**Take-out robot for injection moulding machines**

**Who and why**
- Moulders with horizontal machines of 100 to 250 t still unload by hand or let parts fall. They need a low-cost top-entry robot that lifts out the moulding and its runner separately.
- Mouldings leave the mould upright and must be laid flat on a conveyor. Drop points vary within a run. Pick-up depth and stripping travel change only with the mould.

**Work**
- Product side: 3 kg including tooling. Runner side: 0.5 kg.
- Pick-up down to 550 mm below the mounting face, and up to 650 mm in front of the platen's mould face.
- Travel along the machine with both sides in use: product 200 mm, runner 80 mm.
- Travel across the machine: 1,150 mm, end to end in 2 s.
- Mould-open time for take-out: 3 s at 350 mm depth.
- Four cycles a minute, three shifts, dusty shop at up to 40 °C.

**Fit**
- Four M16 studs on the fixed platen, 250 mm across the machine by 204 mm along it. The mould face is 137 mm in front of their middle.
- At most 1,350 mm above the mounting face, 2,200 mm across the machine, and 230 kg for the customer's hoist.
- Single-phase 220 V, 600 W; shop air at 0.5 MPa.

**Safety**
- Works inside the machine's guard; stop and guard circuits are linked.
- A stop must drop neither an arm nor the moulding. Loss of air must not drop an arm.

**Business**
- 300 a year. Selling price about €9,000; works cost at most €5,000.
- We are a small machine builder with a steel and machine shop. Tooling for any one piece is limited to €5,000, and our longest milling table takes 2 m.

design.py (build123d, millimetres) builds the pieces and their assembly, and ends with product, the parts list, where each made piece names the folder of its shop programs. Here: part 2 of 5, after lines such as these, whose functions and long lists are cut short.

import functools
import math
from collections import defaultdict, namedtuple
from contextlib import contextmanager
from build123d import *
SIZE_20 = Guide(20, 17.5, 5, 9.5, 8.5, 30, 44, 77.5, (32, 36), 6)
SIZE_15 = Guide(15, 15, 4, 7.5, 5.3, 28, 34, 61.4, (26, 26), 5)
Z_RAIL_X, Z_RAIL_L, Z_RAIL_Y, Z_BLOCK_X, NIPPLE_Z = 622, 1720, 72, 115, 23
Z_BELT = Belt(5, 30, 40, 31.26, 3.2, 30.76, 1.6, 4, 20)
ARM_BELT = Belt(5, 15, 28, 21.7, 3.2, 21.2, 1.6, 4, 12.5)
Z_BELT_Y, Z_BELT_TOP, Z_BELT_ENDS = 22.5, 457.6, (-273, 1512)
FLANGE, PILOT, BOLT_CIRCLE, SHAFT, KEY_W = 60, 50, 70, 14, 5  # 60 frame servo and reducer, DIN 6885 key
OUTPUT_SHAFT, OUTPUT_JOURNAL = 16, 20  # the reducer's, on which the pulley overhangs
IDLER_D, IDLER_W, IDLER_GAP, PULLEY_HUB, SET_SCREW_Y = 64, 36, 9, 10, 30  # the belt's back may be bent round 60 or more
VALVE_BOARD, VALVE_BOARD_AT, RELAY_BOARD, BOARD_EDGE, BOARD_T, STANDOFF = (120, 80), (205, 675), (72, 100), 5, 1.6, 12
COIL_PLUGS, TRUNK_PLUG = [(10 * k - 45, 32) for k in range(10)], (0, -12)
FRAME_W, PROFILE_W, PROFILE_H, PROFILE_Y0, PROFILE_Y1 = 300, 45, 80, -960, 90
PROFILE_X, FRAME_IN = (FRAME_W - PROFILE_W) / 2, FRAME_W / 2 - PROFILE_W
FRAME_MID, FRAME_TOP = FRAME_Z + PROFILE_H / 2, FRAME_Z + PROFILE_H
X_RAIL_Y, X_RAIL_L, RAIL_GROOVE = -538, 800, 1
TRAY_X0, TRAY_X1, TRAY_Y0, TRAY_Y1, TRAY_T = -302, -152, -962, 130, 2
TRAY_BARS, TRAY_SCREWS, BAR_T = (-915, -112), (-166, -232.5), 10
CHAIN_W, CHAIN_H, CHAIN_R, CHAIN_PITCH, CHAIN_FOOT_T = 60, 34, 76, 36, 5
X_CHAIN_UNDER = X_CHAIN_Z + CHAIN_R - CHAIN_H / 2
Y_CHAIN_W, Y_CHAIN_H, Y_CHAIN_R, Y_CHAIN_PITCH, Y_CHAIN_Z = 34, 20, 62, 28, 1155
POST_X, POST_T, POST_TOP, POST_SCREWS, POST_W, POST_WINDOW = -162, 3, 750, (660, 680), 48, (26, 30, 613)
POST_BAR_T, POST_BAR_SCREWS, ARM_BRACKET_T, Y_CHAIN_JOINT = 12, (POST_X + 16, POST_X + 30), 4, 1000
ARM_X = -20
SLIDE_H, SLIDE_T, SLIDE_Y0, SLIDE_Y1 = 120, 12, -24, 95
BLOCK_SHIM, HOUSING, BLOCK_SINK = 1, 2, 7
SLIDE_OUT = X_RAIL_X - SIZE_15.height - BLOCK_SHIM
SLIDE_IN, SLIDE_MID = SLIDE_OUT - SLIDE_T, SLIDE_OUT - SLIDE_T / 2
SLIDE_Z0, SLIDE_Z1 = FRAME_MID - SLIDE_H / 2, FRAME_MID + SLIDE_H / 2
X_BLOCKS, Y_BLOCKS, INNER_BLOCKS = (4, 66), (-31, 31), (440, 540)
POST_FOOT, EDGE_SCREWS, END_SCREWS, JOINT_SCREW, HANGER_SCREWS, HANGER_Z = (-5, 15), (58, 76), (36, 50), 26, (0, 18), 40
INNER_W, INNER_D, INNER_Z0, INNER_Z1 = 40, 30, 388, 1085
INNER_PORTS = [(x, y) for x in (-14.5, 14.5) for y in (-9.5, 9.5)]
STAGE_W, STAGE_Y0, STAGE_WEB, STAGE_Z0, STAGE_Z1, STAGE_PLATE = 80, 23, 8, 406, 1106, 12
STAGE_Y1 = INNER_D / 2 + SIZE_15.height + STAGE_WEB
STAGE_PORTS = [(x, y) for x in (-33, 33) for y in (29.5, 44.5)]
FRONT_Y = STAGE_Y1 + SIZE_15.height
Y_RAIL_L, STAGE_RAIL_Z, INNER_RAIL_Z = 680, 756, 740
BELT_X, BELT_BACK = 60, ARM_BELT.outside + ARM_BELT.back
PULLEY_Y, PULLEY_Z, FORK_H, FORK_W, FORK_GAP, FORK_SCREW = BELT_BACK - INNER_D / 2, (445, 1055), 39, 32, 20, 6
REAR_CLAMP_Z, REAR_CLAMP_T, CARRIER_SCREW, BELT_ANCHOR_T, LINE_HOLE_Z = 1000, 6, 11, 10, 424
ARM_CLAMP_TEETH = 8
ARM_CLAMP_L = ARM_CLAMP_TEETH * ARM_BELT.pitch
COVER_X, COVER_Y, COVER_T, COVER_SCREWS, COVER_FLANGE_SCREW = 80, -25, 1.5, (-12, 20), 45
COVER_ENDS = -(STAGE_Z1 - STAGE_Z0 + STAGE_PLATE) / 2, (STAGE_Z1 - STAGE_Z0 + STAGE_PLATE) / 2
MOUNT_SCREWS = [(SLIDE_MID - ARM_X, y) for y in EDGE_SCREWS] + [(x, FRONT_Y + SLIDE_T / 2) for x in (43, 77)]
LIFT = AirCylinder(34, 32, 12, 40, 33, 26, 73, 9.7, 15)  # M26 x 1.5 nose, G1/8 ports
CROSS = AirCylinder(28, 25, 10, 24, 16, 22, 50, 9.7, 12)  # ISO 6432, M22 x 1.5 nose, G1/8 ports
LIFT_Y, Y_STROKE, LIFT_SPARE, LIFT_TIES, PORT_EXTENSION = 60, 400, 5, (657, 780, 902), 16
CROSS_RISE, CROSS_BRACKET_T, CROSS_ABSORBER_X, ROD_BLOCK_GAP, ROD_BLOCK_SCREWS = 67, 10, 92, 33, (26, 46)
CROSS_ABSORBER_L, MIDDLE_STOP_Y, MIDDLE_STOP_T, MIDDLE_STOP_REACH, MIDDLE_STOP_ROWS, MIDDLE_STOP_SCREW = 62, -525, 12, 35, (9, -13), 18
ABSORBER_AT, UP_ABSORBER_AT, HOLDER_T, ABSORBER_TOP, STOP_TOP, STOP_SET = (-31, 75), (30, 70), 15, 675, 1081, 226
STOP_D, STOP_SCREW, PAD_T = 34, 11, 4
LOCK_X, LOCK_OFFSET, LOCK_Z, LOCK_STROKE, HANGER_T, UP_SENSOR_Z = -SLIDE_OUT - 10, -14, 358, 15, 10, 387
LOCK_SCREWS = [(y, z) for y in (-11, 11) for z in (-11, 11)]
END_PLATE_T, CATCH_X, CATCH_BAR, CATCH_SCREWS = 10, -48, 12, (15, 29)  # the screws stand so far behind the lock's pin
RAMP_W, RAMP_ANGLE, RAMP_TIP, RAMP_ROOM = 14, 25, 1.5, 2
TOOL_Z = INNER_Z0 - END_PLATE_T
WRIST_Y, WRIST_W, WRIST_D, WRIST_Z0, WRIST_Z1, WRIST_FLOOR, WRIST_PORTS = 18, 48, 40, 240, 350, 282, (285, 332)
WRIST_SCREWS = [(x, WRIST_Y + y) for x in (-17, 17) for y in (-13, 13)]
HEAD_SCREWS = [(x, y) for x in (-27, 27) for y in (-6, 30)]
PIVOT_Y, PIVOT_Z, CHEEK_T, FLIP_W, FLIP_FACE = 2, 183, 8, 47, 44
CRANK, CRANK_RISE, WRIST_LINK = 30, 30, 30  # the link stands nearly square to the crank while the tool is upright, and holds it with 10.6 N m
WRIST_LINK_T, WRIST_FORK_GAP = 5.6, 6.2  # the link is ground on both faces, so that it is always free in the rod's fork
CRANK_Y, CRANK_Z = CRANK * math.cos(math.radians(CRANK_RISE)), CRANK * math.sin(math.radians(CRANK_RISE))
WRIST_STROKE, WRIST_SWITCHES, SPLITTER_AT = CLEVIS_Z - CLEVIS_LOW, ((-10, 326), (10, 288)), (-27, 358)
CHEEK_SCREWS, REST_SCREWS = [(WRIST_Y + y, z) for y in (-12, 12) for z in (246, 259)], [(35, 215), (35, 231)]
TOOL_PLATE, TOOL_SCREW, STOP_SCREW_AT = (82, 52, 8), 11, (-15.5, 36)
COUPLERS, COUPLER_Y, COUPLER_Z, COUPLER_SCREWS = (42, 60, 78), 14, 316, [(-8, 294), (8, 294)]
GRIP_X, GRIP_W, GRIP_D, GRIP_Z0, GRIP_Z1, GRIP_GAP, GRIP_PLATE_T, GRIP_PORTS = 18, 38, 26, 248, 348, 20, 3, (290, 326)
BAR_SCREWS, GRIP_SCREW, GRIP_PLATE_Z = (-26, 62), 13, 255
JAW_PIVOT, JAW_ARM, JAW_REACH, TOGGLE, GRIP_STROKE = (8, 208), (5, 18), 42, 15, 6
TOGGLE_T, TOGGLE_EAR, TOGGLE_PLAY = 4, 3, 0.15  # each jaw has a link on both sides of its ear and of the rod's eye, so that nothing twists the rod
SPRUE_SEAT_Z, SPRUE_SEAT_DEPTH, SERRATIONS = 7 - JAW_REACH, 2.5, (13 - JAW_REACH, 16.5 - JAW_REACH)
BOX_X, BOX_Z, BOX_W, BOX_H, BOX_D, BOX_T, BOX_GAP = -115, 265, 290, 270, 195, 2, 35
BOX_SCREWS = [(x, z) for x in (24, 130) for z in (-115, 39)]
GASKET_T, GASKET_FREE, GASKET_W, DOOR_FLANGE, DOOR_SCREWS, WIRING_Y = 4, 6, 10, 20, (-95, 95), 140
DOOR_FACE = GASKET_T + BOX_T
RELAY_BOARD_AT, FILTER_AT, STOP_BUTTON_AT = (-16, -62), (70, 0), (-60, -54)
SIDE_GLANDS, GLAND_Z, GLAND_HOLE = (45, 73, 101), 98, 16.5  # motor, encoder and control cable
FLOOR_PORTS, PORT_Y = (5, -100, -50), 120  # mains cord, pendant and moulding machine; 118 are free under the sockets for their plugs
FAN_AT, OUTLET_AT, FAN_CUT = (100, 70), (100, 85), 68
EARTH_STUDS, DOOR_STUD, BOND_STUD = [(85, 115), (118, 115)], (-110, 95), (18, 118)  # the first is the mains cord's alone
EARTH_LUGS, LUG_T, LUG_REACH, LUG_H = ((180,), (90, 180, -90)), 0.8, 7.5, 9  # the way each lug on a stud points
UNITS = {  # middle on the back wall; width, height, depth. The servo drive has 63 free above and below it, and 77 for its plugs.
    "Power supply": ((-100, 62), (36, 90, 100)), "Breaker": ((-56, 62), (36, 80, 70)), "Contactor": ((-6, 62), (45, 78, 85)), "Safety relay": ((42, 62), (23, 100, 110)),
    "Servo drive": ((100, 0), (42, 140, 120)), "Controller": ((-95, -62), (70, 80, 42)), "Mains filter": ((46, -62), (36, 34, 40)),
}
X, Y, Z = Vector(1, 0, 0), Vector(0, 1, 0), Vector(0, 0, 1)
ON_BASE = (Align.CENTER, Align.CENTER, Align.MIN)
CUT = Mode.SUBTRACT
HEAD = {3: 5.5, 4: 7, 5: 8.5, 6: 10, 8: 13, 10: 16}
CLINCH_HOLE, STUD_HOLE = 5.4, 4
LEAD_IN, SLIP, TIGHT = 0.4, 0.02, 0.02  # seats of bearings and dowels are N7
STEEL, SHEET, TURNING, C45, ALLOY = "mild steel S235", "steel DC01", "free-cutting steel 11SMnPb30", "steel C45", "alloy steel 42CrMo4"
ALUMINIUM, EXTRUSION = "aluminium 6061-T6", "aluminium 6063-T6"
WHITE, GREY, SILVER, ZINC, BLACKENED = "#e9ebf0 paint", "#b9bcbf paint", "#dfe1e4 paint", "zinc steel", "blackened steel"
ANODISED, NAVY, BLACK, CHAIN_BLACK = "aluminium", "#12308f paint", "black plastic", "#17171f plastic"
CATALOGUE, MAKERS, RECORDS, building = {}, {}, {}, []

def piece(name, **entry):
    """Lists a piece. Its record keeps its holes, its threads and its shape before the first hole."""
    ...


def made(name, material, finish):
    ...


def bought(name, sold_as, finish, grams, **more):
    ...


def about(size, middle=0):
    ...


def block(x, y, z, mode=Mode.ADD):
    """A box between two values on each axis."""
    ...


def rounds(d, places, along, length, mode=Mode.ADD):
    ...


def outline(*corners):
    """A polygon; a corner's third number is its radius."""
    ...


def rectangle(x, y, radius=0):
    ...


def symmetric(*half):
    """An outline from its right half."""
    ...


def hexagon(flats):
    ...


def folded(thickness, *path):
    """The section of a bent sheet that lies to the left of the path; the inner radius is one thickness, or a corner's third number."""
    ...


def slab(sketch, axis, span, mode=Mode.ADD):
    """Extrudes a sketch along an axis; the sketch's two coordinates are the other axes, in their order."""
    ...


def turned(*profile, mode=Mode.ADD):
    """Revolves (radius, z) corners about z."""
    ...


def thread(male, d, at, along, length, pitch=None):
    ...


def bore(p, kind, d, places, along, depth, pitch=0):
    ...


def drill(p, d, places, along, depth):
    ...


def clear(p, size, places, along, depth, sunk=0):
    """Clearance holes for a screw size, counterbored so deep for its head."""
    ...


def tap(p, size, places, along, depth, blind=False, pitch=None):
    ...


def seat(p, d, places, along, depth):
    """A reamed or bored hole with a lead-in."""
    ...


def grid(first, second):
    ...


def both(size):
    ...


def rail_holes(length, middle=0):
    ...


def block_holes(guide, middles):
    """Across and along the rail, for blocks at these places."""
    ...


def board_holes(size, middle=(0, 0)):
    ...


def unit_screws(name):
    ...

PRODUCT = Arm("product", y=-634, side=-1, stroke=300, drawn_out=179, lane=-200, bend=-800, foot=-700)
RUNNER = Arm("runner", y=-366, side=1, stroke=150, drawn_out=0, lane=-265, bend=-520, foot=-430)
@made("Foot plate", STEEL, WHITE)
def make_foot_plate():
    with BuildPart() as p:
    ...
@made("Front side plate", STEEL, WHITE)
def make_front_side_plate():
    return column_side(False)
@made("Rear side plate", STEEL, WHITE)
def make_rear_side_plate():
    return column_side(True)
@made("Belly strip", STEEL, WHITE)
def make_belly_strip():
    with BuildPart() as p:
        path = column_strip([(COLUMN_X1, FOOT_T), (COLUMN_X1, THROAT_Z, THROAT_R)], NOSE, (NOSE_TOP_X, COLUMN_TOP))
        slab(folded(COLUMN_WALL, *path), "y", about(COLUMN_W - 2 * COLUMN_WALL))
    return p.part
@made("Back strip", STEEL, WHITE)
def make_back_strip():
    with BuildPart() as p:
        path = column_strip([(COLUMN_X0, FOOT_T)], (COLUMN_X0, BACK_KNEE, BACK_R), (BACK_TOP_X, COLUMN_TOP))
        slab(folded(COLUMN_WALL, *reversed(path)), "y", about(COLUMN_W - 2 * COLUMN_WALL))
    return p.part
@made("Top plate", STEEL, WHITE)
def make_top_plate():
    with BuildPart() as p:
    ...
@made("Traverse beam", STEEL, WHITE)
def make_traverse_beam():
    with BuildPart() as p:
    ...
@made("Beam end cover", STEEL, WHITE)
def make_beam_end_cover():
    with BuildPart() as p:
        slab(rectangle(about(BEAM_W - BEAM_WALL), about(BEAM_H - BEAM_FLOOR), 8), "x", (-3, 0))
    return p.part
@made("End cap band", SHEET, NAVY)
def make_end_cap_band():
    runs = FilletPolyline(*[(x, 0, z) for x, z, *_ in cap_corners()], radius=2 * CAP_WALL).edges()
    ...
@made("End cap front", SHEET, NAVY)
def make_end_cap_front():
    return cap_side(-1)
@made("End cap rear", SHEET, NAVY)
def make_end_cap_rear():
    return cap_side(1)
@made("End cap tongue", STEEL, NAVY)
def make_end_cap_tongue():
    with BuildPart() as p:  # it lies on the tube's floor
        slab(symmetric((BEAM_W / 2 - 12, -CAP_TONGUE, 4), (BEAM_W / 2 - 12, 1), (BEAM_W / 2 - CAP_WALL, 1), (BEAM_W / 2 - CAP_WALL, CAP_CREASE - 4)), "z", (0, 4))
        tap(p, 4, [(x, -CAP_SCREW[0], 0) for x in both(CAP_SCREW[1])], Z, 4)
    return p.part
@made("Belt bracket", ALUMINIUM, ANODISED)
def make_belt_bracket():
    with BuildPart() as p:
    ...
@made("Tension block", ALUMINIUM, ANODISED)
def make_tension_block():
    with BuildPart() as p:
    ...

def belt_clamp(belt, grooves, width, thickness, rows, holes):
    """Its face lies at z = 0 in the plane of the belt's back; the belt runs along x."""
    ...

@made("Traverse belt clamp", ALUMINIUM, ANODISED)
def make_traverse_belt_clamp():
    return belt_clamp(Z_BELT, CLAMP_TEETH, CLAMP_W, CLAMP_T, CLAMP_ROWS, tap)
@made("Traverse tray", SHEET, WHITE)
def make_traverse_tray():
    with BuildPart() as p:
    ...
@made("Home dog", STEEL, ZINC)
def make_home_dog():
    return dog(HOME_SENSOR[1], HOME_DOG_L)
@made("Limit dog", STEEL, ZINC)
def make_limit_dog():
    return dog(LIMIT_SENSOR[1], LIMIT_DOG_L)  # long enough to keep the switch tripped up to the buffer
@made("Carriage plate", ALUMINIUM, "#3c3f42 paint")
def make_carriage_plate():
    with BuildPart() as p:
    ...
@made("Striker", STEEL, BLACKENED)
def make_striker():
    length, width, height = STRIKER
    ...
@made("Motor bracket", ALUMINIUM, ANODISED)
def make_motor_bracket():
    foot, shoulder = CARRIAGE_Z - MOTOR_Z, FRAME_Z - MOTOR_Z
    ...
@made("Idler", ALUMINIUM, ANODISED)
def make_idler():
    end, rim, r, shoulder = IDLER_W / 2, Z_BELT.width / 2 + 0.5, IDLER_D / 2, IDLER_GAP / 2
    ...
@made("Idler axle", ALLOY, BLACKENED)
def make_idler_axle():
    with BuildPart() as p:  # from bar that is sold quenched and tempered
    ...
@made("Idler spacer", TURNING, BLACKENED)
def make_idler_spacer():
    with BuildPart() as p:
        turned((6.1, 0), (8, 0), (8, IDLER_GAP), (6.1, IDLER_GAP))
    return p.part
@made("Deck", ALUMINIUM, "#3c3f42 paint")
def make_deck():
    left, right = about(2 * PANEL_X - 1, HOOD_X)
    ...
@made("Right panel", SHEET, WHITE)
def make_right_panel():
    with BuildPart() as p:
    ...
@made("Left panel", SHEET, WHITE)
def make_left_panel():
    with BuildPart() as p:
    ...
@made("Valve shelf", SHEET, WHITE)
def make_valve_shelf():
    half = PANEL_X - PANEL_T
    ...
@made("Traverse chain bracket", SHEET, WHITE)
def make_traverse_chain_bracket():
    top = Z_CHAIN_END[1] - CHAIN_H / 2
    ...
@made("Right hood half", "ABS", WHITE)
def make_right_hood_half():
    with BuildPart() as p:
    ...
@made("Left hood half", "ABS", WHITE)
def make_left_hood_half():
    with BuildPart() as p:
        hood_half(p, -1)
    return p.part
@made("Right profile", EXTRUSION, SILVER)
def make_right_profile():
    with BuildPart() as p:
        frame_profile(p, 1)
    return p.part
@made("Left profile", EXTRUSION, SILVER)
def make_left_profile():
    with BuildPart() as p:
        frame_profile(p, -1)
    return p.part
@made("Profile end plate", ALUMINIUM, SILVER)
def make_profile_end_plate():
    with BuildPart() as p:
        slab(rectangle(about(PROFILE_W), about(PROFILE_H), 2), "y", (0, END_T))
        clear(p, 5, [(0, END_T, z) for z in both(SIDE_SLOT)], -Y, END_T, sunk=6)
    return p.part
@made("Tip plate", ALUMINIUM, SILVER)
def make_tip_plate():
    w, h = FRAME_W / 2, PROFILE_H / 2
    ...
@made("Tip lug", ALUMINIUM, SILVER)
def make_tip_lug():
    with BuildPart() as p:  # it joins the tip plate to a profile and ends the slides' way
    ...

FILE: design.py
@made("Tray bar", ALUMINIUM, ANODISED)
def make_tray_bar():
    with BuildPart() as p:
        block((TRAY_X0 + 2, -FRAME_IN - 5), about(25), (-BAR_T, 0))
        clear(p, 6, [(-PROFILE_X, 0, 0)], -Z, BAR_T)
        tap(p, 4, [(x, 0, 0) for x in TRAY_SCREWS], -Z, BAR_T)
    return p.part


@made("Crosswise tray", SHEET, WHITE)
def make_crosswise_tray():
    with BuildPart() as p:
        slab(folded(TRAY_T, (TRAY_X0, 20), (TRAY_X0, 0), (TRAY_X1, 0), (TRAY_X1, 14)), "y", (TRAY_Y0, TRAY_Y1))
        slab(outline((TRAY_Y0, 5), (TRAY_Y0 + 32, 20), (TRAY_Y0, 20)), "x", (TRAY_X0, TRAY_X0 + TRAY_T), CUT)
        clear(p, 4, [(x, y, TRAY_T) for x, y in grid(TRAY_SCREWS, TRAY_BARS)], -Z, TRAY_T)
        clear(p, 5, [(arm.lane + x, arm.foot, TRAY_T) for arm in (PRODUCT, RUNNER) for x in both(15)], -Z, TRAY_T)
    return p.part


@made("Rod block", ALUMINIUM, ANODISED)
def make_rod_block():
    rise, absorber = CROSS_RISE - PROFILE_H / 2, CROSS_ABSORBER_X - PROFILE_X
    with BuildPart() as p:  # clamped in the profile's slot, it sets where a slide works
        slab(outline((15, 0), (15, rise + 13, 12), (absorber - 10, rise + 13, 12), (absorber - 10, rise - 12, 8), (-15, 0)), "y", (-10, 0))
        block(both(15), (-56, -10), (0, 10))
        clear(p, 10, [(0, 0, rise)], -Y, 10)
        clear(p, 6, [(0, -y, 10) for y in ROD_BLOCK_SCREWS], -Z, 10)
    return p.part


@made("Middle stop", ALUMINIUM, ANODISED)
def make_middle_stop():
    t, end, x = MIDDLE_STOP_T / 2, PROFILE_X - SLIDE_MID + 13, PROFILE_X - SLIDE_MID
    with BuildPart() as p:  # clamped on the left profile, it ends both slides' strokes toward each other, so that the arms never meet
        slab(outline((-15, -28, 3), (15, -28, 3), (15, -t, 6.5), (end, -t), (end, t), (15, t, 6.5), (15, 28, 3), (-15, 28, 3)), "z", (0, 20))
        block((PROFILE_W / 2 + 1, end), both(t), (-25, 0))
        block(about(8), both(28), (-2.5, 0))  # the tenon in the profile's slot keeps it from twisting
        clear(p, 6, [(0, y, 20) for y in both(MIDDLE_STOP_SCREW)], -Z, 22.5, sunk=10)
        tap(p, 12, [(x, t, z) for z in MIDDLE_STOP_ROWS], -Y, MIDDLE_STOP_T, pitch=1)
    return p.part


# ---------------------------------------------------------------- slides
@made("Slide side plate", ALUMINIUM, ANODISED)
def make_slide_side_plate():
    joint_y, anchor_y = FRONT_Y + SLIDE_T / 2, PULLEY_Y + BELT_BACK + BELT_ANCHOR_T / 2
    with BuildPart() as p:  # the blocks lie on +x; turned over, it serves on either side
        block(about(SLIDE_T), (SLIDE_Y0, SLIDE_Y1), about(SLIDE_H))
        block((-SLIDE_T / 2, HOUSING - SLIDE_T / 2), about(SLIDE_T + 0.04, joint_y), about(SLIDE_H), CUT)  # it houses the front plate's end, and so holds the arm plumb
        clear(p, 4, [(-SLIDE_T / 2, y, z) for z, y in block_holes(SIZE_15, X_BLOCKS)], X, SLIDE_T, sunk=BLOCK_SINK)
        clear(p, 5, [(-SLIDE_T / 2, y, z) for y, z in grid((joint_y, anchor_y), both(JOINT_SCREW))], X, SLIDE_T)
        tap(p, 5, [(-SLIDE_T / 2, y, z) for y, z in grid(HANGER_SCREWS, both(HANGER_Z))], X, SLIDE_T)
        for up in (-1, 1):
            tap(p, 5, [(0, y, up * SLIDE_H / 2) for y in POST_FOOT + EDGE_SCREWS], Z * -up, 10, blind=True)
        for y, way in ((SLIDE_Y0, Y), (SLIDE_Y1, -Y)):
            tap(p, 5, [(0, y, up * z) for up, z in grid((-1, 1), END_SCREWS)], way, 11.5, blind=True)
    return p.part


@made("Block shim", SHEET, ZINC)
def make_block_shim():
    with BuildPart() as p:  # picked from 0.5 to 1.5 thick, so that the slide just fills the measured gap between its rails
        slab(rectangle((X_BLOCKS[0] - 20, X_BLOCKS[1] + 20), about(SIZE_15.block_w), 2), "x", about(BLOCK_SHIM))
        clear(p, 4, [(BLOCK_SHIM / 2, y, z) for z, y in block_holes(SIZE_15, X_BLOCKS)], -X, BLOCK_SHIM)
    return p.part


@made("Slide front plate", ALUMINIUM, ANODISED)
def make_slide_front_plate():
    end = SLIDE_IN + HOUSING
    with BuildPart() as p:
        block(both(end), (0, SLIDE_T), about(SLIDE_H))
        clear(p, 4, [(ARM_X + x, SLIDE_T, z) for x, z in block_holes(SIZE_15, Y_BLOCKS)], -Y, SLIDE_T, sunk=4.5)
        drill(p, 22, [(ARM_X + BELT_X, SLIDE_T, z) for z in both(SLIDE_H / 2 - LIFT.port_at)], -Y, SLIDE_T)  # for the lower port's extension and its socket spanner
        for side in (-1, 1):
            tap(p, 5, [(side * end, SLIDE_T / 2, z) for z in both(JOINT_SCREW)], X * -side, 11.5, blind=True)
            tap(p, 5, [(ARM_X + x, SLIDE_T / 2, side * SLIDE_H / 2) for x, _ in MOUNT_SCREWS[2:]], Z * -side, 10, blind=True)
    return p.part


@made("Cylinder mount", ALUMINIUM, SILVER)
def make_cylinder_mount():
    left, right, ear = STAGE_W / 2 + 1.5, SLIDE_OUT - ARM_X, UP_ABSORBER_AT[0] - 12
    with BuildPart() as p:  # it also carries the absorber that ends the up stroke, close beside the rod
        slab(outline((left, 38, 3), (right, 38, 3), (right, SLIDE_Y1, 3), (ear, SLIDE_Y1, 3), (ear, STAGE_Y1 + 3, 3), (left, STAGE_Y1 + 3, 4.5)), "z", about(SLIDE_T))
        drill(p, LIFT.nose + 0.5, [(BELT_X, LIFT_Y, SLIDE_T / 2)], -Z, SLIDE_T)
        clear(p, 5, [(x, y, SLIDE_T / 2) for x, y in MOUNT_SCREWS], -Z, SLIDE_T)
        tap(p, 14, [(*UP_ABSORBER_AT, SLIDE_T / 2)], -Z, SLIDE_T, pitch=1.5)
    return p.part


@made("Belt anchor", ALUMINIUM, ANODISED)
def make_belt_anchor():
    end, half = SLIDE_IN - ARM_X - BELT_X, ARM_CLAMP_L / 2
    with BuildPart() as p:
        slab(outline((-18, -half, 3), (0, -half, 8), (8, -33, 3), (end, -33), (end, 33), (8, 33, 3), (0, half, 8), (-18, half, 3)), "y", (0, BELT_ANCHOR_T))
        tap(p, ARM_BELT.screw, [(x, 0, 0) for x in both(ARM_BELT.screw_at)], Y, BELT_ANCHOR_T)
        tap(p, 5, [(end, BELT_ANCHOR_T / 2, z) for z in both(JOINT_SCREW)], -X, 10, blind=True)
    return p.part


@made("Cylinder bracket", ALUMINIUM, ANODISED)
def make_cylinder_bracket():
    with BuildPart() as p:
        slab(outline((SLIDE_IN, END_SCREWS[0] - 7, 2), (84, END_SCREWS[0] - 7, 4), (100, 47, 8), (PROFILE_X + 19, 47, 10), (PROFILE_X + 19, CROSS_RISE + 19, 18),
                     (84, CROSS_RISE + 19, 14), (SLIDE_IN, 60, 4)), "y", about(CROSS_BRACKET_T))
        face = CROSS_BRACKET_T / 2
        drill(p, CROSS.nose + 0.5, [(PROFILE_X, face, CROSS_RISE)], -Y, CROSS_BRACKET_T)
        clear(p, 5, [(SLIDE_MID, face, z) for z in END_SCREWS], -Y, CROSS_BRACKET_T)
        tap(p, 12, [(CROSS_ABSORBER_X, face, CROSS_RISE)], -Y, CROSS_BRACKET_T, pitch=1)
    return p.part


@made("Absorber holder", ALUMINIUM, "#3c3f42 paint")
def make_absorber_holder():
    with BuildPart() as p:
        slab(rectangle((-SLIDE_OUT - ARM_X, ABSORBER_AT[0] + 12), (52, 90), 3), "z", about(HOLDER_T))
        clear(p, 5, [(-SLIDE_MID - ARM_X, y, HOLDER_T / 2) for y in EDGE_SCREWS], -Z, HOLDER_T)
        tap(p, 14, [(*ABSORBER_AT, HOLDER_T / 2)], -Z, HOLDER_T, pitch=1.5)
    return p.part


@made("Lock hanger", ALUMINIUM, "#8d9094 paint")
def make_lock_hanger():
    top, half = FRAME_MID - HANGER_Z, (HANGER_SCREWS[1] - HANGER_SCREWS[0]) / 2
    with BuildPart() as p:
        slab(outline((LOCK_OFFSET - 17, LOCK_Z - 17, 3), (LOCK_OFFSET + 17, LOCK_Z - 17, 3), (LOCK_OFFSET + 17, 395, 10), (17, 412, 10), (17, top + 8, 3), (-17, top + 8, 3),
                     (-17, 455, 10), (LOCK_OFFSET - 17, 438, 10)), "x", (0, HANGER_T))
        clear(p, 5, [(HANGER_T, y, top) for y in both(half)], -X, HANGER_T)
        clear(p, 4, [(HANGER_T, LOCK_OFFSET + y, LOCK_Z + z) for y, z in LOCK_SCREWS], -X, HANGER_T, sunk=4.5)
        drill(p, 12.5, [(HANGER_T, LOCK_OFFSET, LOCK_Z)], -X, HANGER_T)
        tap(p, 12, [(HANGER_T, LOCK_OFFSET, UP_SENSOR_Z)], -X, HANGER_T, pitch=1)
    return p.part


@made("Post bar", ALUMINIUM, GREY)
def make_post_bar():
    with BuildPart() as p:  # turned over, it serves either arm
        slab(rectangle((POST_X + 7, -SLIDE_IN), about(POST_W), 2), "z", about(POST_BAR_T))
        clear(p, 5, [(-SLIDE_MID, y, POST_BAR_T / 2) for y in POST_FOOT], -Z, POST_BAR_T)
        for side in (-1, 1):
            tap(p, 5, [(x, side * POST_W / 2, 0) for x in POST_BAR_SCREWS], Y * -side, 11, blind=True)
    return p.part


@made("Chain post", SHEET, GREY)
def make_chain_post():
    y, foot, edge, (width, height, z) = POST_W / 2 + POST_T, POST_X + 38, POST_X + 26, POST_WINDOW
    with BuildPart() as p:
        slab(folded(POST_T, (foot, y), (POST_X, y), (POST_X, -y), (foot, -y)), "z", (SLIDE_Z1 - 2, POST_TOP))
        slab(outline((POST_X + 8, POST_TOP), (edge, POST_TOP - 45), (edge, SLIDE_Z1 + 30), (foot, SLIDE_Z1 + 14), (foot, POST_TOP)), "y", both(40), CUT)
        slab(rectangle(about(width), about(height, z), 5), "x", about(10, POST_X), CUT)  # the lines' way in
        clear(p, 4, [(POST_X, 0, z) for z in POST_SCREWS], X, POST_T)
        for side in (-1, 1):
            clear(p, 5, [(x, side * y, SLIDE_Z1 + POST_BAR_T / 2) for x in POST_BAR_SCREWS], Y * -side, POST_T)
    return p.part


def chain_bracket(arm):
    t = ARM_BRACKET_T
    with BuildPart() as p:
        slab(folded(t, (arm.lane - CHAIN_W / 2, X_CHAIN_UNDER - t), (POST_X, X_CHAIN_UNDER - t), (POST_X, POST_SCREWS[1] + 10)), "y", about(42))
        clear(p, 4, [(POST_X, 0, z) for z in POST_SCREWS], -X, t)
        clear(p, 5, [(arm.lane + x, 0, X_CHAIN_UNDER) for x in both(15)], -Z, t)
    return p.part


@made("Product chain bracket", STEEL, GREY)
def make_product_chain_bracket():
    return chain_bracket(PRODUCT)


@made("Runner chain bracket", STEEL, GREY)
def make_runner_chain_bracket():
    return chain_bracket(RUNNER)


# ---------------------------------------------------------------- telescopic arms
@made("Middle stage", EXTRUSION, ANODISED)
def make_middle_stage():
    length, w, web = STAGE_Z1 - STAGE_Z0, STAGE_W / 2, STAGE_Y1 - STAGE_WEB
    with BuildPart() as p:
        with BuildSketch() as section:
            add(symmetric((19, web, 1), (19, STAGE_Y0, 1), (w, STAGE_Y0, 1.5), (w, STAGE_Y1, 1.5)))
            with Locations(*[(x, 37) for x in both(24.5)]):
                RectangleRounded(6, 22, 1.5, mode=CUT)
            with Locations(*STAGE_PORTS):
                Circle(2.1, mode=CUT)
            with Locations(*[(x, 37) for x in both(33.5)]):
                RectangleRounded(7, 4, 1, mode=CUT)
            with Locations(*[(x, STAGE_Y1 + 5.8) for x in (-28, -22, 22, 28)]):  # decor grooves
                Circle(6, mode=CUT)
        extrude(amount=length)
        clear(p, 4, [(x, STAGE_Y1, z - STAGE_Z0) for x, z in block_holes(SIZE_15, INNER_BLOCKS)], -Y, STAGE_WEB, sunk=4.5)
        tap(p, 4, [(0, STAGE_Y1, z - STAGE_Z0) for z in rail_holes(Y_RAIL_L, STAGE_RAIL_Z)], -Y, STAGE_WEB)
        for z, way in ((0, Z), (length, -Z)):
            tap(p, 5, [(x, y, z) for x, y in STAGE_PORTS], way, 11)
    return p.part


@made("Inner arm", EXTRUSION, ANODISED)
def make_inner_arm():
    length, face = INNER_Z1 - INNER_Z0, INNER_D / 2
    with BuildPart() as p:
        with BuildSketch():
            RectangleRounded(INNER_W, INNER_D, 1.5)
            add(symmetric((9.5, -12, 1), (9.5, -4.5, 1), (13, -4.5, 1), (13, 4.5, 1), (9.5, 4.5, 1), (9.5, 7, 1)), mode=CUT)  # the lines run inside
            with Locations(*INNER_PORTS):
                Circle(2.1, mode=CUT)
        extrude(amount=length)
        drill(p, 18, [(0, -face, LINE_HOLE_Z - INNER_Z0)], Y, 3)
        tap(p, 4, [(0, face, z - INNER_Z0) for z in rail_holes(Y_RAIL_L, INNER_RAIL_Z)], -Y, 8)
        for side in (-1, 1):  # either side may face the belt
            tap(p, 5, [(side * INNER_W / 2, 0, REAR_CLAMP_Z - INNER_Z0 + z) for z in both(CARRIER_SCREW)], X * -side, 7)
        for z, way in ((0, Z), (length, -Z)):
            tap(p, 5, [(x, y, z) for x, y in INNER_PORTS], way, 11)
    return p.part


def stage_plate(p, *front):
    w, right, back = STAGE_W / 2, COVER_X - COVER_T, COVER_Y + COVER_T
    slab(outline((-w, STAGE_Y0, 2), (-22, STAGE_Y0, 2), (-22, 33, 4.5), (25, 33, 4.5), (25, back, 2), (right, back, 2), *front), "z", about(STAGE_PLATE))
    top = STAGE_PLATE / 2
    clear(p, 5, [(x, y, top) for x, y in STAGE_PORTS + [(BELT_X + x, PULLEY_Y) for x in both(FORK_SCREW)]], -Z, STAGE_PLATE)
    tap(p, 4, [(right, y, 0) for y in COVER_SCREWS], -X, 8, blind=True)
    tap(p, 4, [(COVER_FLANGE_SCREW, back, 0)], Y, 8, blind=True)


@made("Stage top plate", ALUMINIUM, ANODISED)
def make_stage_top_plate():
    with BuildPart() as p:
        stage_plate(p, (COVER_X - COVER_T, 36, 2), (STAGE_W / 2, 36, 4.5), (STAGE_W / 2, 64, 2), (-STAGE_W / 2, 64, 2))
        tap(p, 4, [(34, y, STAGE_PLATE / 2) for y in both(10)], -Z, STAGE_PLATE)
    return p.part


@made("Stage bottom plate", ALUMINIUM, SILVER)
def make_stage_bottom_plate():
    with BuildPart() as p:
        x, y = UP_ABSORBER_AT
        stage_plate(p, (COVER_X - COVER_T, y + 8, 6), (x - 10, y + 8, 6), (x - 18, STAGE_Y1 + 2, 6), (-STAGE_W / 2, STAGE_Y1 + 2, 2))
        clear(p, 10, [(BELT_X, LIFT_Y, STAGE_PLATE / 2)], -Z, STAGE_PLATE)
    return p.part


@made("Pulley fork", ALUMINIUM, ANODISED)
def make_pulley_fork():
    with BuildPart() as p:
        slab(symmetric((FORK_GAP / 2, 28, 3.5), (FORK_GAP / 2, -11), (FORK_W / 2, -11), (FORK_W / 2, FORK_H)), "y", both(10))
        seat(p, 8, [(FORK_W / 2, 0, 0)], -X, FORK_W)
        tap(p, 5, [(x, 0, FORK_H) for x in both(FORK_SCREW)], -Z, FORK_H - 28)
    return p.part


def clipped_pin(d, grip, groove, clip):
    """A pin with a DIN 6799 groove beyond each end of its grip."""
    a, b = grip / 2, grip / 2 + clip + 0.05
    half = [(d / 2, a), (groove / 2, a), (groove / 2, b), (d / 2, b), (d / 2, b + 0.9), (d / 2 - 0.4, b + 1.3), (0, b + 1.3)]
    with BuildPart() as p:
        turned(*half, *[(r, -z) for r, z in reversed(half)])
    return p.part


@made("Pulley axle", TURNING, BLACKENED)
def make_pulley_axle():
    return clipped_pin(8 - SLIP, FORK_W + 0.1, 6, 0.7)


@made("Arm belt clamp", ALUMINIUM, ANODISED)
def make_arm_belt_clamp():
    return belt_clamp(ARM_BELT, ARM_CLAMP_TEETH, 35, 6, [0], clear)


@made("Belt carrier", ALUMINIUM, ANODISED)
def make_belt_carrier():
    side, face = INNER_W / 2, -INNER_D / 2
    with BuildPart() as p:
        slab(outline((side, face - REAR_CLAMP_T, 2), (BELT_X + 17, face - REAR_CLAMP_T, 2), (BELT_X + 17, face), (side + 8, face, 4.5), (side + 8, 8, 2), (side, 8)), "z", about(ARM_CLAMP_L))
        clear(p, 5, [(side + 8, 0, z) for z in both(CARRIER_SCREW)], -X, 8)
        tap(p, ARM_BELT.screw, [(BELT_X + x, face, 0) for x in both(ARM_BELT.screw_at)], -Y, REAR_CLAMP_T)
    return p.part


@made("Belt cover", SHEET, WHITE)
def make_belt_cover():
    with BuildPart() as p:
        slab(folded(COVER_T, (33, COVER_Y), (COVER_X, COVER_Y), (COVER_X, 30)), "z", about(STAGE_Z1 - STAGE_Z0 + 2 * STAGE_PLATE))
        clear(p, 4, [(COVER_X, y, z) for y, z in grid(COVER_SCREWS, COVER_ENDS)], -X, COVER_T)
        clear(p, 4, [(COVER_FLANGE_SCREW, COVER_Y, z) for z in COVER_ENDS], Y, COVER_T)
    return p.part


@made("Chain guide", STEEL, WHITE)
def make_chain_guide():
    x = Y_CHAIN_H / 2 + 1
    with BuildPart() as p:
        slab(folded(3, (x, 60), (x, 0), (42, 0)), "y", both(20))
        for side in (-1, 1):
            slab(outline((side * 20, 50), (side * 10, 60), (side * 20, 60)), "x", (x, x + 3), CUT)
        clear(p, 4, [(34, y, 3) for y in both(10)], -Z, 3)
    return p.part


def stop_channel():
    """The broached way for the rail and the pad; its lips hook under the rail's head."""
    w, h = SIZE_15.rail_w / 2 + 0.05, SIZE_15.rail_h
    return [(w, 0), (w, 0.3 * h), (w - 1.8, 0.42 * h), (w - 1.8, 0.6 * h), (w, 0.72 * h), (w, h + PAD_T + 0.5)]


@made("Depth stop", C45, "steel")
def make_depth_stop():
    x, (w, _), (_, top) = ABSORBER_AT[0] - 10, stop_channel()[2], stop_channel()[-1]
    with BuildPart() as p:  # nickel plated, so that metal grips the rail
        slab(outline((17, -24, 3), (17, 24, 3), (-17, 24, 3), (-17, 6, 4.5), (x, 6, 2), (x, -6, 2), (-17, -6, 4.5), (-17, -24, 3)), "y", (4.5, STOP_D))
        block(both(w - 0.5), (0, top - 0.5), both(24), CUT)
        tap(p, 6, [(0, STOP_D, z) for z in both(STOP_SCREW)], -Y, STOP_D - top)
        slab(symmetric(*stop_channel()), "z", both(24), CUT)
    return p.part


@made("Stop pad", C45, BLACKENED)
def make_stop_pad():
    with BuildPart() as p:  # the stop's two screws press it on the rail, and keep it by their tips
        slab(rectangle(about(14), about(44), 1), "y", (0, PAD_T))
        bore(p, "counterbore", 6.6, [(0, PAD_T, z) for z in both(STOP_SCREW)], -Y, 1)
    return p.part


def lock_y(arm):
    """From the inner arm's middle to the lock's pin, along the crosswise frame."""
    return arm.side * sum(HANGER_SCREWS) / 2 + LOCK_OFFSET


def end_plate(p, arm, right, front):
    """One corner is notched for the catch's ramp."""
    (near, far), left = sorted((-16 * arm.side, front * arm.side)), CATCH_X - CATCH_BAR / 2
    notch_x, notch_y = left + CATCH_BAR + RAMP_ROOM, lock_y(arm) + RAMP_W / 2 + RAMP_ROOM
    slab(outline((notch_x, near, 3), (right, near, 3), (right, far, 3), (left, far, 3), (left, notch_y, 1), (notch_x, notch_y, 4.5)), "z", (0, END_PLATE_T))
    clear(p, 5, [(x, y, 0) for x, y in INNER_PORTS], Z, END_PLATE_T, sunk=5.5)
    clear(p, 5, [(CATCH_X, lock_y(arm) + y, END_PLATE_T) for y in CATCH_SCREWS], -Z, END_PLATE_T)


@made("Wrist plate", ALUMINIUM, ANODISED)
def make_wrist_plate():
    with BuildPart() as p:
        end_plate(p, PRODUCT, 40, 38)
        clear(p, 5, [(x, PRODUCT.side * y, END_PLATE_T) for x, y in HEAD_SCREWS], -Z, END_PLATE_T, sunk=5.5)
    return p.part


@made("Gripper plate", ALUMINIUM, "#6f7478 paint")
def make_gripper_plate():
    with BuildPart() as p:
        end_plate(p, RUNNER, 76, 30)
        clear(p, 5, [(x, 0, END_PLATE_T) for x in BAR_SCREWS], -Z, END_PLATE_T, sunk=5.5)
    return p.part


@made("Catch", STEEL, BLACKENED)
def make_catch():
    face, back = about(CATCH_BAR)
    top = END_PLATE_T + (CATCH_BAR - RAMP_TIP) / math.tan(math.radians(RAMP_ANGLE))
    with BuildPart() as p:  # it lands on the lock's pin when the air fails; as the arm rises, its ramp pushes back a pin that is out
        slab(outline((face, -CATCH_BAR), (back, -CATCH_BAR), (back, top), (back - RAMP_TIP, top), (face, END_PLATE_T, 5)), "y", about(RAMP_W))
        block((face, back), (RAMP_W / 2, CATCH_SCREWS[-1] + CATCH_BAR / 2), (-CATCH_BAR, 0))
        tap(p, 5, [(0, y, -CATCH_BAR) for y in CATCH_SCREWS], Z, CATCH_BAR)
    return p.part


# ---------------------------------------------------------------- wrist
@made("Wrist head", ALUMINIUM, ANODISED)
def make_wrist_head():
    height = TOOL_Z - WRIST_Z1
    with BuildPart() as p:
        slab(rectangle(both(33), (-13, 38), 3), "z", (0, height))
        clear(p, 5, [(x, y, height) for x, y in WRIST_SCREWS], -Z, height, sunk=12)
        tap(p, 5, [(x, y, height) for x, y in HEAD_SCREWS], -Z, 12, blind=True)
        tap(p, 4, [(-SPLITTER_AT[0], WRIST_Y + WRIST_D / 2, SPLITTER_AT[1] - WRIST_Z1)], -Y, 7.5, blind=True)
    return p.part


@made("Wrist cheek", ALUMINIUM, SILVER)
def make_wrist_cheek():
    with BuildPart() as p:
        slab(outline((PIVOT_Y - 15, PIVOT_Z - 15, 8), (42, PIVOT_Z - 15, 4), (42, 265, 3), (PIVOT_Y - 15, 265, 3)), "x", about(CHEEK_T))
        seat(p, 12, [(CHEEK_T / 2, PIVOT_Y, PIVOT_Z)], -X, CHEEK_T)
        clear(p, 4, [(CHEEK_T / 2, y, z) for y, z in CHEEK_SCREWS + REST_SCREWS], -X, CHEEK_T)
    return p.part


@made("Flip rest", STEEL, BLACKENED)
def make_flip_rest():
    with BuildPart() as p:  # the stop screw bears on it while the tool's face is upright
        block(about(WRIST_W), (28, 42), (PIVOT_Z + 25, WRIST_Z0 - 1))
        block(about(10), (28, 32), (PIVOT_Z + 25, WRIST_Z0 - 1), CUT)  # room for the link
        for side in (-1, 1):
            tap(p, 4, [(side * WRIST_W / 2, y, z) for y, z in REST_SCREWS], X * -side, 10, blind=True)
    return p.part


def link_slot():
    return rectangle(both(8.5), (-26, CRANK_Y + 8), 8.4)


@made("Flip block", ALUMINIUM, ANODISED)
def make_flip_block():
    w = FLIP_W / 2
    with BuildPart() as p:
        slab(outline((-15, -15, 14), (FLIP_FACE, -18, 1), (FLIP_FACE, 22, 1), (4, 22, 8), (-15, 8, 14)), "x", both(w))
        slab(link_slot(), "z", both(30), CUT)
        for side in (-1, 1):
            seat(p, 21 - TIGHT, [(side * w, 0, 0)], X * -side, 5)  # 6801 bearings
        drill(p, 17, [(w, 0, 0)], -X, FLIP_W)
        seat(p, 6 - TIGHT, [(w, CRANK_Y, CRANK_Z)], -X, FLIP_W)
        tap(p, 6, [(0, FLIP_FACE, z) for z in both(TOOL_SCREW)], -Y, 11)
        clear(p, 6, [(*STOP_SCREW_AT, 22)], -Z, 24)
        tap(p, 6, [(*STOP_SCREW_AT, -18)], Z, 16)
    return p.part


@made("Wrist pin", C45, "steel")
def make_wrist_pin():
    return clipped_pin(12 - SLIP, WRIST_W + 2 * CHEEK_T + 0.1, 9, 1.1)


def link(length, width, thickness, pin):
    with BuildPart() as p:
        with BuildSketch():
            with Locations((length / 2, 0)):
                SlotCenterToCenter(length, width)
        extrude(amount=thickness / 2, both=True)
        seat(p, pin + 0.05, [(x, 0, thickness / 2) for x in (0, length)], -Z, thickness)
    return p.part


@made("Wrist link", C45, BLACKENED)
def make_wrist_link():
    return link(WRIST_LINK, 12, WRIST_LINK_T, 6)  # hardened; its ground eyes run in molybdenum grease on hardened pins


@made("Tool plate", ALUMINIUM, "#5d6568 paint")
def make_tool_plate():
    width, height, thickness = TOOL_PLATE
    with BuildPart() as p:
        slab(rectangle(about(width), about(height), 8), "y", (0, thickness))
        clear(p, 6, [(0, thickness, z) for z in both(TOOL_SCREW)], -Y, thickness, sunk=4)
        tap(p, 6, [(x, thickness, z) for x, z in grid(both(32), both(17))], -Y, thickness)
        tap(p, 5, [(x, thickness, z) for x, z in grid(both(18), both(14)) + grid((-28, -12, 12, 28), [0])], -Y, thickness)
    return p.part


@made("Coupler bracket", STEEL, ZINC)
def make_coupler_bracket():
    with BuildPart() as p:
        slab(folded(3, (COUPLERS[-1] + 10, COUPLER_Z), (WRIST_W / 2, COUPLER_Z), (WRIST_W / 2, COUPLER_Z - 30)), "y", about(30))
        clear(p, 4, [(WRIST_W / 2, y, z) for y, z in COUPLER_SCREWS], X, 3)
        drill(p, 10.2, [(x, 0, COUPLER_Z) for x in COUPLERS], -Z, 3)
    return p.part


# ---------------------------------------------------------------- runner gripper
@made("Gripper bar", ALUMINIUM, ANODISED)
def make_gripper_bar():
    height = TOOL_Z - GRIP_Z1
    with BuildPart() as p:
        slab(rectangle((-34, 76), both(15), 2), "z", (0, height))
        clear(p, 5, [(GRIP_X + x, 0, height) for x in both(GRIP_SCREW)], -Z, height, sunk=14)
        tap(p, 5, [(x, 0, height) for x in BAR_SCREWS], -Z, 12, blind=True)
    return p.part

@made("Jaw plate", STEEL, "#77776c paint")
def make_jaw_plate():
    with BuildPart() as p:
        slab(symmetric((12, JAW_PIVOT[1] - 8, 4), (GRIP_W / 2, JAW_PIVOT[1] + 2, 6), (GRIP_W / 2, GRIP_PLATE_Z + 7)), "y", about(GRIP_PLATE_T))
        clear(p, 4, [(x, GRIP_PLATE_T / 2, GRIP_PLATE_Z) for x in both(GRIP_SCREW)], -Y, GRIP_PLATE_T)
        seat(p, 5 - TIGHT / 2, [(x, GRIP_PLATE_T / 2, JAW_PIVOT[1]) for x in both(JAW_PIVOT[0])], -Y, GRIP_PLATE_T)
    return p.part


@made("Jaw", C45, "steel")
def make_jaw():
    face, width, (x, z) = 0.1 - JAW_PIVOT[0], GRIP_GAP - 0.2, JAW_ARM
    with BuildPart() as p:
        slab(outline((face, -JAW_REACH), (face + 5, -JAW_REACH, 2), (4, -14, 10), (7, 0, 10), (x + 5, z + 4.5, 4), (x - 4, z + 4.5, 4), (-6.5, 2, 8), (-5, -14, 5), (face, -20, 2)), "y", about(width))
        for side in (-1, 1):  # room for the links
            block(both(15), (side * TOGGLE_EAR / 2, side * width), (9, 30), CUT)
        for at in SERRATIONS:
            block((face - 1, face + 0.6), about(width), about(2, at), CUT)
        seat(p, 5.05, [(0, width / 2, 0)], -Y, width)
        seat(p, 4 - TIGHT / 2, [(x, TOGGLE_EAR / 2, z)], -Y, TOGGLE_EAR)
        low, high = about(2 * SPRUE_SEAT_DEPTH, SPRUE_SEAT_Z)
        slab(outline((face, low), (face + SPRUE_SEAT_DEPTH, SPRUE_SEAT_Z), (face, high)), "y", about(width), CUT)  # the sprue lies in this vee, and cannot swing or drop out
    return p.part


@made("Toggle link", C45, BLACKENED)
def make_toggle_link():
    return link(TOGGLE, 9, TOGGLE_T, 4)


# ---------------------------------------------------------------- control box and boards
def side_screws(side):
    """The door's, and on the right the air filter's."""
    return [(BOX_D - DOOR_FLANGE / 2, z) for z in DOOR_SCREWS] + [(FILTER_AT[0] + y, FILTER_AT[1]) for y in both(26)] * (side > 0)


def fan_window(middle):
    return rectangle(about(FAN_CUT, middle[0]), about(FAN_CUT, middle[1]), 1)


@made("Control box", SHEET, WHITE)
def make_control_box():
    w = BOX_W / 2
    with BuildPart() as p:  # the back and both sides; roof and floor are welded in all round
        slab(folded(BOX_T, (-w, BOX_D), (-w, 0), (w, 0), (w, BOX_D)), "z", about(BOX_H))
        slab(fan_window(OUTLET_AT), "x", about(10, -w), CUT)
        clear(p, 6, [(x, 0, z) for x, z in BOX_SCREWS], Y, BOX_T)
        drill(p, CLINCH_HOLE, [(x, BOX_T, z) for x, z in [at for name in UNITS for at in unit_screws(name)] + board_holes(RELAY_BOARD, RELAY_BOARD_AT)], -Y, BOX_T)
        drill(p, STUD_HOLE, [(x, BOX_T, z) for x, z in EARTH_STUDS], -Y, BOX_T)
        for side in (-1, 1):
            drill(p, CLINCH_HOLE, [(side * w, y, z) for y, z in side_screws(side)], X * -side, BOX_T)
        drill(p, GLAND_HOLE, [(w, y, GLAND_Z) for y in SIDE_GLANDS], -X, BOX_T)
        drill(p, STUD_HOLE, [(w, *BOND_STUD)], -X, BOX_T)
    return p.part


def box_end():
    w = BOX_W / 2 - BOX_T
    slab(outline((-w, BOX_T, BOX_T), (w, BOX_T, BOX_T), (w, BOX_D), (-w, BOX_D)), "z", (0, BOX_T))


@made("Control box roof", SHEET, WHITE)
def make_control_box_roof():
    with BuildPart() as p:
        box_end()
    return p.part


@made("Control box floor", SHEET, WHITE)
def make_control_box_floor():
    with BuildPart() as p:
        box_end()
        slab(fan_window(FAN_AT), "z", (0, BOX_T), CUT)
        drill(p, GLAND_HOLE, [(FLOOR_PORTS[0], PORT_Y, 0)], Z, BOX_T)
        drill(p, 25.5, [(x, PORT_Y, 0) for x in FLOOR_PORTS[1:]], Z, BOX_T)
    return p.part


@made("Control box door", SHEET, WHITE)
def make_control_box_door():
    w, h, relief = BOX_W / 2 + BOX_T, BOX_H / 2 + BOX_T + 0.5, 2 * BOX_T + 1
    with BuildPart() as p:  # its four flanges lap over the box
        slab(folded(BOX_T, (w, -DOOR_FLANGE), (w, DOOR_FACE), (-w, DOOR_FACE), (-w, -DOOR_FLANGE)), "z", both(h - relief))
        slab(folded(BOX_T, (-DOOR_FLANGE, -h), (DOOR_FACE, -h), (DOOR_FACE, h), (-DOOR_FLANGE, h)), "x", both(w - relief))
        for side in (-1, 1):
            clear(p, 4, [(side * w, -DOOR_FLANGE / 2, z) for z in DOOR_SCREWS], X * -side, BOX_T)
        drill(p, 22.5, [(STOP_BUTTON_AT[0], GASKET_T, STOP_BUTTON_AT[1])], Y, BOX_T)
        drill(p, STUD_HOLE, [(DOOR_STUD[0], GASKET_T, DOOR_STUD[1])], Y, BOX_T)
    return p.part


def bare_board(size, *more_holes):
    with BuildPart() as p:
        Box(*size, BOARD_T, align=ON_BASE)
        drill(p, 3.2, [(x, y, 0) for x, y in [*board_holes(size), *more_holes]], Z, BOARD_T)
    return p.part


@made("Valve board", "FR4", "green plastic")
def make_valve_board():
    return bare_board(VALVE_BOARD, *[(x, TRUNK_PLUG[1]) for x in about(47.1, TRUNK_PLUG[0])])  # the screw locks of a D-sub 25


@made("Relay board", "FR4", "green plastic")
def make_relay_board():
    return bare_board(RELAY_BOARD)


# ---------------------------------------------------------------- standard parts
def standard(name, sold_as, finish, make):
    return MAKERS.get(name) or piece(name, bought=sold_as, finish=finish)(make)


def socket_head(d, length):
    r, head = d / 2, HEAD[d] / 2
    with BuildPart() as p:
        turned((0, -length), (r - 0.4, -length), (r, 0.4 - length), (r, 0), (head, 0), (head, 0.9 * d), (head - 0.1 * d, d), (0, d))
        slab(hexagon({3: 2.5, 4: 3, 5: 4, 6: 5, 8: 6, 10: 8}[d]), "z", (0.45 * d, d), CUT)
    return p.part


def cap_screw(d, length):
    return standard(f"Cap screw M{d}x{length}", f"ISO4762 M{d}x{length}", BLACKENED, lambda: socket_head(d, length))


def jack_screw(d, length):
    def make():
        thread(True, d, (0, 0, 0), -Z, length)
        return socket_head(d, length)
    return standard(f"Jack screw M{d}x{length}", f"socket head screw M{d} x {length}, fully threaded", BLACKENED, make)


def button_screw(d, length):
    def make():
        r, head, high = d / 2, min(0.95 * d, 5.25), 0.55 * d
        with BuildPart() as p:
            turned((0, -length), (r - 0.4, -length), (r, 0.4 - length), (r, 0), (head, 0), (head, 0.15 * high), (0.75 * head, 0.75 * high, 0.5 * d), (0.45 * head, high), (0, high))
            slab(hexagon({3: 2, 4: 2.5, 5: 3, 6: 4}[d]), "z", (0.4 * high, high), CUT)
        return p.part
    return standard(f"Button screw M{d}x{length}", f"ISO7380 M{d}x{length}", ZINC, make)


def hex_nut(d, flats, high, pitch=None):
    with BuildPart() as p:
        slab(hexagon(flats), "z", (0, high))
        turned((d / 2, 0), (flats / 2, 0), (0.6 * flats, 0.06 * flats), (0.6 * flats, high - 0.06 * flats), (flats / 2, high), (d / 2, high), mode=Mode.INTERSECT)
        if pitch:
            thread(False, d, (0, 0, 0), Z, high, pitch)
    return p.part


def nut(d):
    return standard(f"Nut M{d}", f"ISO4032 M{d}", ZINC, lambda: hex_nut(d, *{4: (7, 3.2), 5: (8, 4.7), 6: (10, 5.2), 8: (13, 6.8), 10: (16, 8.4)}[d]))


def thin_nut(d, pitch, flats, high):
    return standard(f"Lock nut M{d}x{pitch}", f"lock nut M{d} x {pitch}, {flats} across flats", ZINC, lambda: hex_nut(d, flats, high, pitch))


def ring(inside, outside, high):
    with BuildPart() as p:
        turned((inside / 2, 0), (outside / 2, 0), (outside / 2, high), (inside / 2, high))
    return p.part


def pin(d, length, down=False):
    with BuildPart() as p:
        z = -length if down else 0
        turned((0, z), (d / 2 - 0.4, z), (d / 2, z + 0.4), (d / 2, z + length - 0.4), (d / 2 - 0.4, z + length), (0, z + length))
    return p.part


def dowel(d, length):
    return standard(f"Dowel {d}x{length}", f"ISO2338 {d}x{length}", "steel", lambda: pin(d, length))


def hard_dowel(d, length):
    return standard(f"Dowel {d}x{length}", f"hardened and ground dowel pin ISO 8734, {d} m6 x {length}", "steel", lambda: pin(d, length))


def shim(inside, outside, high):
    return standard(f"Shim {inside}x{outside}", f"steel shim ring {inside} x {outside} x {high}", "steel", lambda: ring(inside + 0.1, outside, high))


def e_clip(groove, outside, high):
    def make():
        with BuildPart() as p:
            add(ring(groove, outside, high))
            block((0, outside), about(0.85 * groove), (0, high), CUT)
        return p.part
    return standard(f"Retaining clip {groove}", f"DIN6799 {groove}", BLACKENED, make)


BEARINGS = {608: (8, 12.5, 22, 7), 6001: (12, 17.1, 28, 8), 6801: (12, 14.9, 21, 5)}


def bearing_rings(number):
    inside, between, outside, width = BEARINGS[number]
    return (standard(f"Bearing {number} inner ring", f"BEARING {number}", "steel", lambda: ring(inside, between, width)),
            standard(f"Bearing {number} outer ring", f"BEARING {number}", "steel", lambda: ring(between + 0.1, outside, width)))


WASHERS = {4: (4.3, 9, 0.8), 5: (5.3, 10, 1), 10: (10.5, 20, 2)}


def washer(d):
    return standard(f"Washer M{d}", f"ISO7089 M{d}", ZINC, lambda: ring(*WASHERS[d]))


@piece("Tension stud", bought="ROD M8x75", finish=ZINC)
def make_tension_stud():
    return pin(8, 75, down=True)


@piece("Set screw M5x8", bought="ISO4026 M5x8", finish=BLACKENED)
def make_set_screw():
    with BuildPart() as p:
        add(pin(5, 8, down=True))
        slab(hexagon(2.5), "z", (-3, 0), CUT)
    return p.part


def slot_bar(nose, *holes):
    with BuildPart() as p:
        slab(symmetric((7.8, -6), (7.8, 0), (3.9, 0), (3.9, nose)), "y", (holes[0] - 9, holes[-1] + 9))
        tap(p, 6, [(0, y, nose) for y in holes], -Z, 6 + nose)
    return p.part


@bought("Slot nut", "T-slot nut, slot 8, M6", ZINC, 9)
def make_slot_nut():
    return slot_bar(3, 0)


@bought("Double slot nut", "T-slot nut, slot 8, low nose, two M6 at 36", ZINC, 36)
def make_double_slot_nut():
    return slot_bar(1, *both(MIDDLE_STOP_SCREW))


@bought("Clinch nut", "self-clinching nut M4, hardened, with knurled shank", ZINC, 1)
def make_clinch_nut():
    with BuildPart() as p:
        turned((0, -1.4), (CLINCH_HOLE / 2, -1.4), (CLINCH_HOLE / 2, 0), (3.95, 0), (3.95, 2), (0, 2))
        tap(p, 4, [(0, 0, 2)], -Z, 3.4)
    return p.part


def flush_stud():
    with BuildPart() as p:  # the head that sinks into the sheet is left off
        turned((0, 0), (STUD_HOLE / 2, 0), (STUD_HOLE / 2, 11.6), (1.6, 12), (0, 12))
        thread(True, 4, (0, 0, 3), Z, 9)
    return p.part


@bought("Clinch stud", "self-clinching stud M4 x 12, with knurled flush head", ZINC, 1)
def make_clinch_stud():
    return flush_stud()


@bought("Earth stud", "self-clinching earth stud M4 x 12, with knurled flush head", "brass", 1)
def make_earth_stud():
    return flush_stud()


@bought("Toothed washer", "toothed lock washer for M4", ZINC, 0.2)
def make_toothed_washer():
    return ring(4.3, 8, LUG_T)  # its teeth are left off


@bought("Earth lug", "crimp ring terminal M4, bent up, for 1.5 mm2", "brass", 1)
def make_earth_lug():
    with BuildPart() as p:
        add(ring(4.3, 8, LUG_T))
        block((3, LUG_REACH), about(4), (0, LUG_T))
        rounds(4, [(LUG_REACH, 0, 0)], Z, LUG_H)
    return p.part


@bought("Board standoff", "self-clinching standoff M3 x 12, with knurled flush head", ZINC, 2)
def make_board_standoff():
    with BuildPart() as p:  # the head that sinks into the sheet is left off
        rounds(CLINCH_HOLE, [(0, 0, 0)], Z, STANDOFF)
        tap(p, 3, [(0, 0, STANDOFF)], -Z, 7.5)
    return p.part


@bought("Box standoff", "hexagon standoff M6 x 35, male and female", ZINC, 22)
def make_box_standoff():
    with BuildPart() as p:
        slab(hexagon(10), "z", (0, BOX_GAP))
        rounds(6, [(0, 0, 0)], -Z, 6)
        thread(True, 6, (0, 0, 0), -Z, 6)
        tap(p, 6, [(0, 0, BOX_GAP)], -Z, 12)
    return p.part


@bought("Buffer", "polyurethane buffer 18 x 29 with M6 stud", "#b98a1c plastic", 12)
def make_buffer():
    with BuildPart() as p:
        turned((0, -8), (3, -8), (3, 0), (9, 0), (9, 29, 3), (0, 29))
        thread(True, 6, (0, 0, 0), -Z, 8)
    return p.part


# ---------------------------------------------------------------- bought guides, belts and chains
GUIDE_20, GUIDE_15 = "linear guide: HGR20 rail with HGH20CA blocks", "linear guide: HGR15 rail with HGH15CA blocks"


def rail_section(guide, play=0):
    w, h = guide.rail_w / 2 + play, guide.rail_h
    return symmetric((w, -play), (w, 0.3 * h), (w - 1.8, 0.42 * h), (w - 1.8, 0.6 * h), (w, 0.72 * h), (w, h - 1 + play), (w - 1, h + play))


def rail(guide, length):
    with BuildPart() as p:
        slab(rail_section(guide), "x", about(length))
        holes = [(x, 0, guide.rail_h) for x in rail_holes(length)]
        clear(p, guide.screw, holes, -Z, guide.rail_h)
        drill(p, guide.sink, holes, -Z, guide.sink_depth)
    return p.part


def guide_block(guide, nipple=False):
    with BuildPart() as p:
        slab(rectangle(about(guide.block_w), (4.5, guide.height), 1), "x", about(0.65 * guide.block_l))
        slab(rectangle(about(guide.block_w - 1), (5, guide.height - 1), 2), "x", about(guide.block_l))  # end caps with wipers
        slab(rail_section(guide, 0.05), "x", about(guide.block_l), CUT)
        tap(p, guide.screw, [(x, y, guide.height) for y, x in block_holes(guide, [0])], -Z, guide.thread_depth, blind=True)
        if nipple:
            tap(p, 6, [(guide.block_l / 2, 0, NIPPLE_Z)], -X, 6, pitch=0.75)
    return p.part


@bought("Traverse rail", GUIDE_20, "#55585a paint", 3800)
def make_traverse_rail():
    return rail(SIZE_20, Z_RAIL_L)


@bought("Traverse block", GUIDE_20, BLACKENED, 300)
def make_traverse_block():
    return guide_block(SIZE_20, nipple=True)


@bought("Grease nipple", "grease nipple M6 x 0.75, straight", "brass", 2)
def make_grease_nipple():
    with BuildPart() as p:
        slab(hexagon(7), "z", (0, 3))
        turned((0, -5), (3, -5), (3, 3), (2, 4), (2, 6), (3.25, 7.5, 1), (2, 10), (0, 10))
        thread(True, 6, (0, 0, 0), -Z, 5, 0.75)
    return p.part


@bought("Crosswise rail", GUIDE_15, "steel", 1160)
def make_crosswise_rail():
    return rail(SIZE_15, X_RAIL_L)


@bought("Arm rail", GUIDE_15, "#8a8b84 paint", 990)
def make_arm_rail():
    return rail(SIZE_15, Y_RAIL_L)


@bought("Guide block", GUIDE_15, "steel", 180)
def make_guide_block():
    return guide_block(SIZE_15)


def belt_teeth(belt, places):
    with Locations(*places):
        Circle(belt.groove / 2 - 0.1)


def timing_pulley(belt):
    """The teeth and both flanges, about z = 0."""
    half = belt.width / 2 + 0.5
    with BuildSketch() as teeth:
        Circle(belt.outside)
        with PolarLocations(belt.centre, belt.teeth):
            Circle(belt.groove / 2, mode=CUT)
        fillet([tip for tip in teeth.vertices() if Vector(tip).length > belt.outside - 0.01], 0.6)
    slab(teeth.sketch, "z", both(half))
    for side in (-1, 1):
        rounds(2 * (belt.outside + 2.5), [(0, 0, side * half)], Z * side, 1)


@bought("Drive pulley", f"timing pulley HTD 5M, 40 teeth, for a belt 30 wide, flanged, bore {OUTPUT_SHAFT} with keyway and set screw", ANODISED, 250)
def make_drive_pulley():
    near, far = -Z_BELT.width / 2 - 1.5, Z_BELT.width / 2 + 1.5 + PULLEY_HUB
    with BuildPart() as p:
        timing_pulley(Z_BELT)
        rounds(36, [(0, 0, far)], -Z, PULLEY_HUB)
        seat(p, OUTPUT_SHAFT, [(0, 0, far)], -Z, far - near)
        block((0, OUTPUT_SHAFT / 2 + 2.3), about(KEY_W), (near, far), CUT)
        tap(p, 5, [(Z_BELT.outside, 0, SET_SCREW_Y - Z_BELT_Y)], -X, Z_BELT.outside - OUTPUT_SHAFT / 2 - 2)
    return p.part
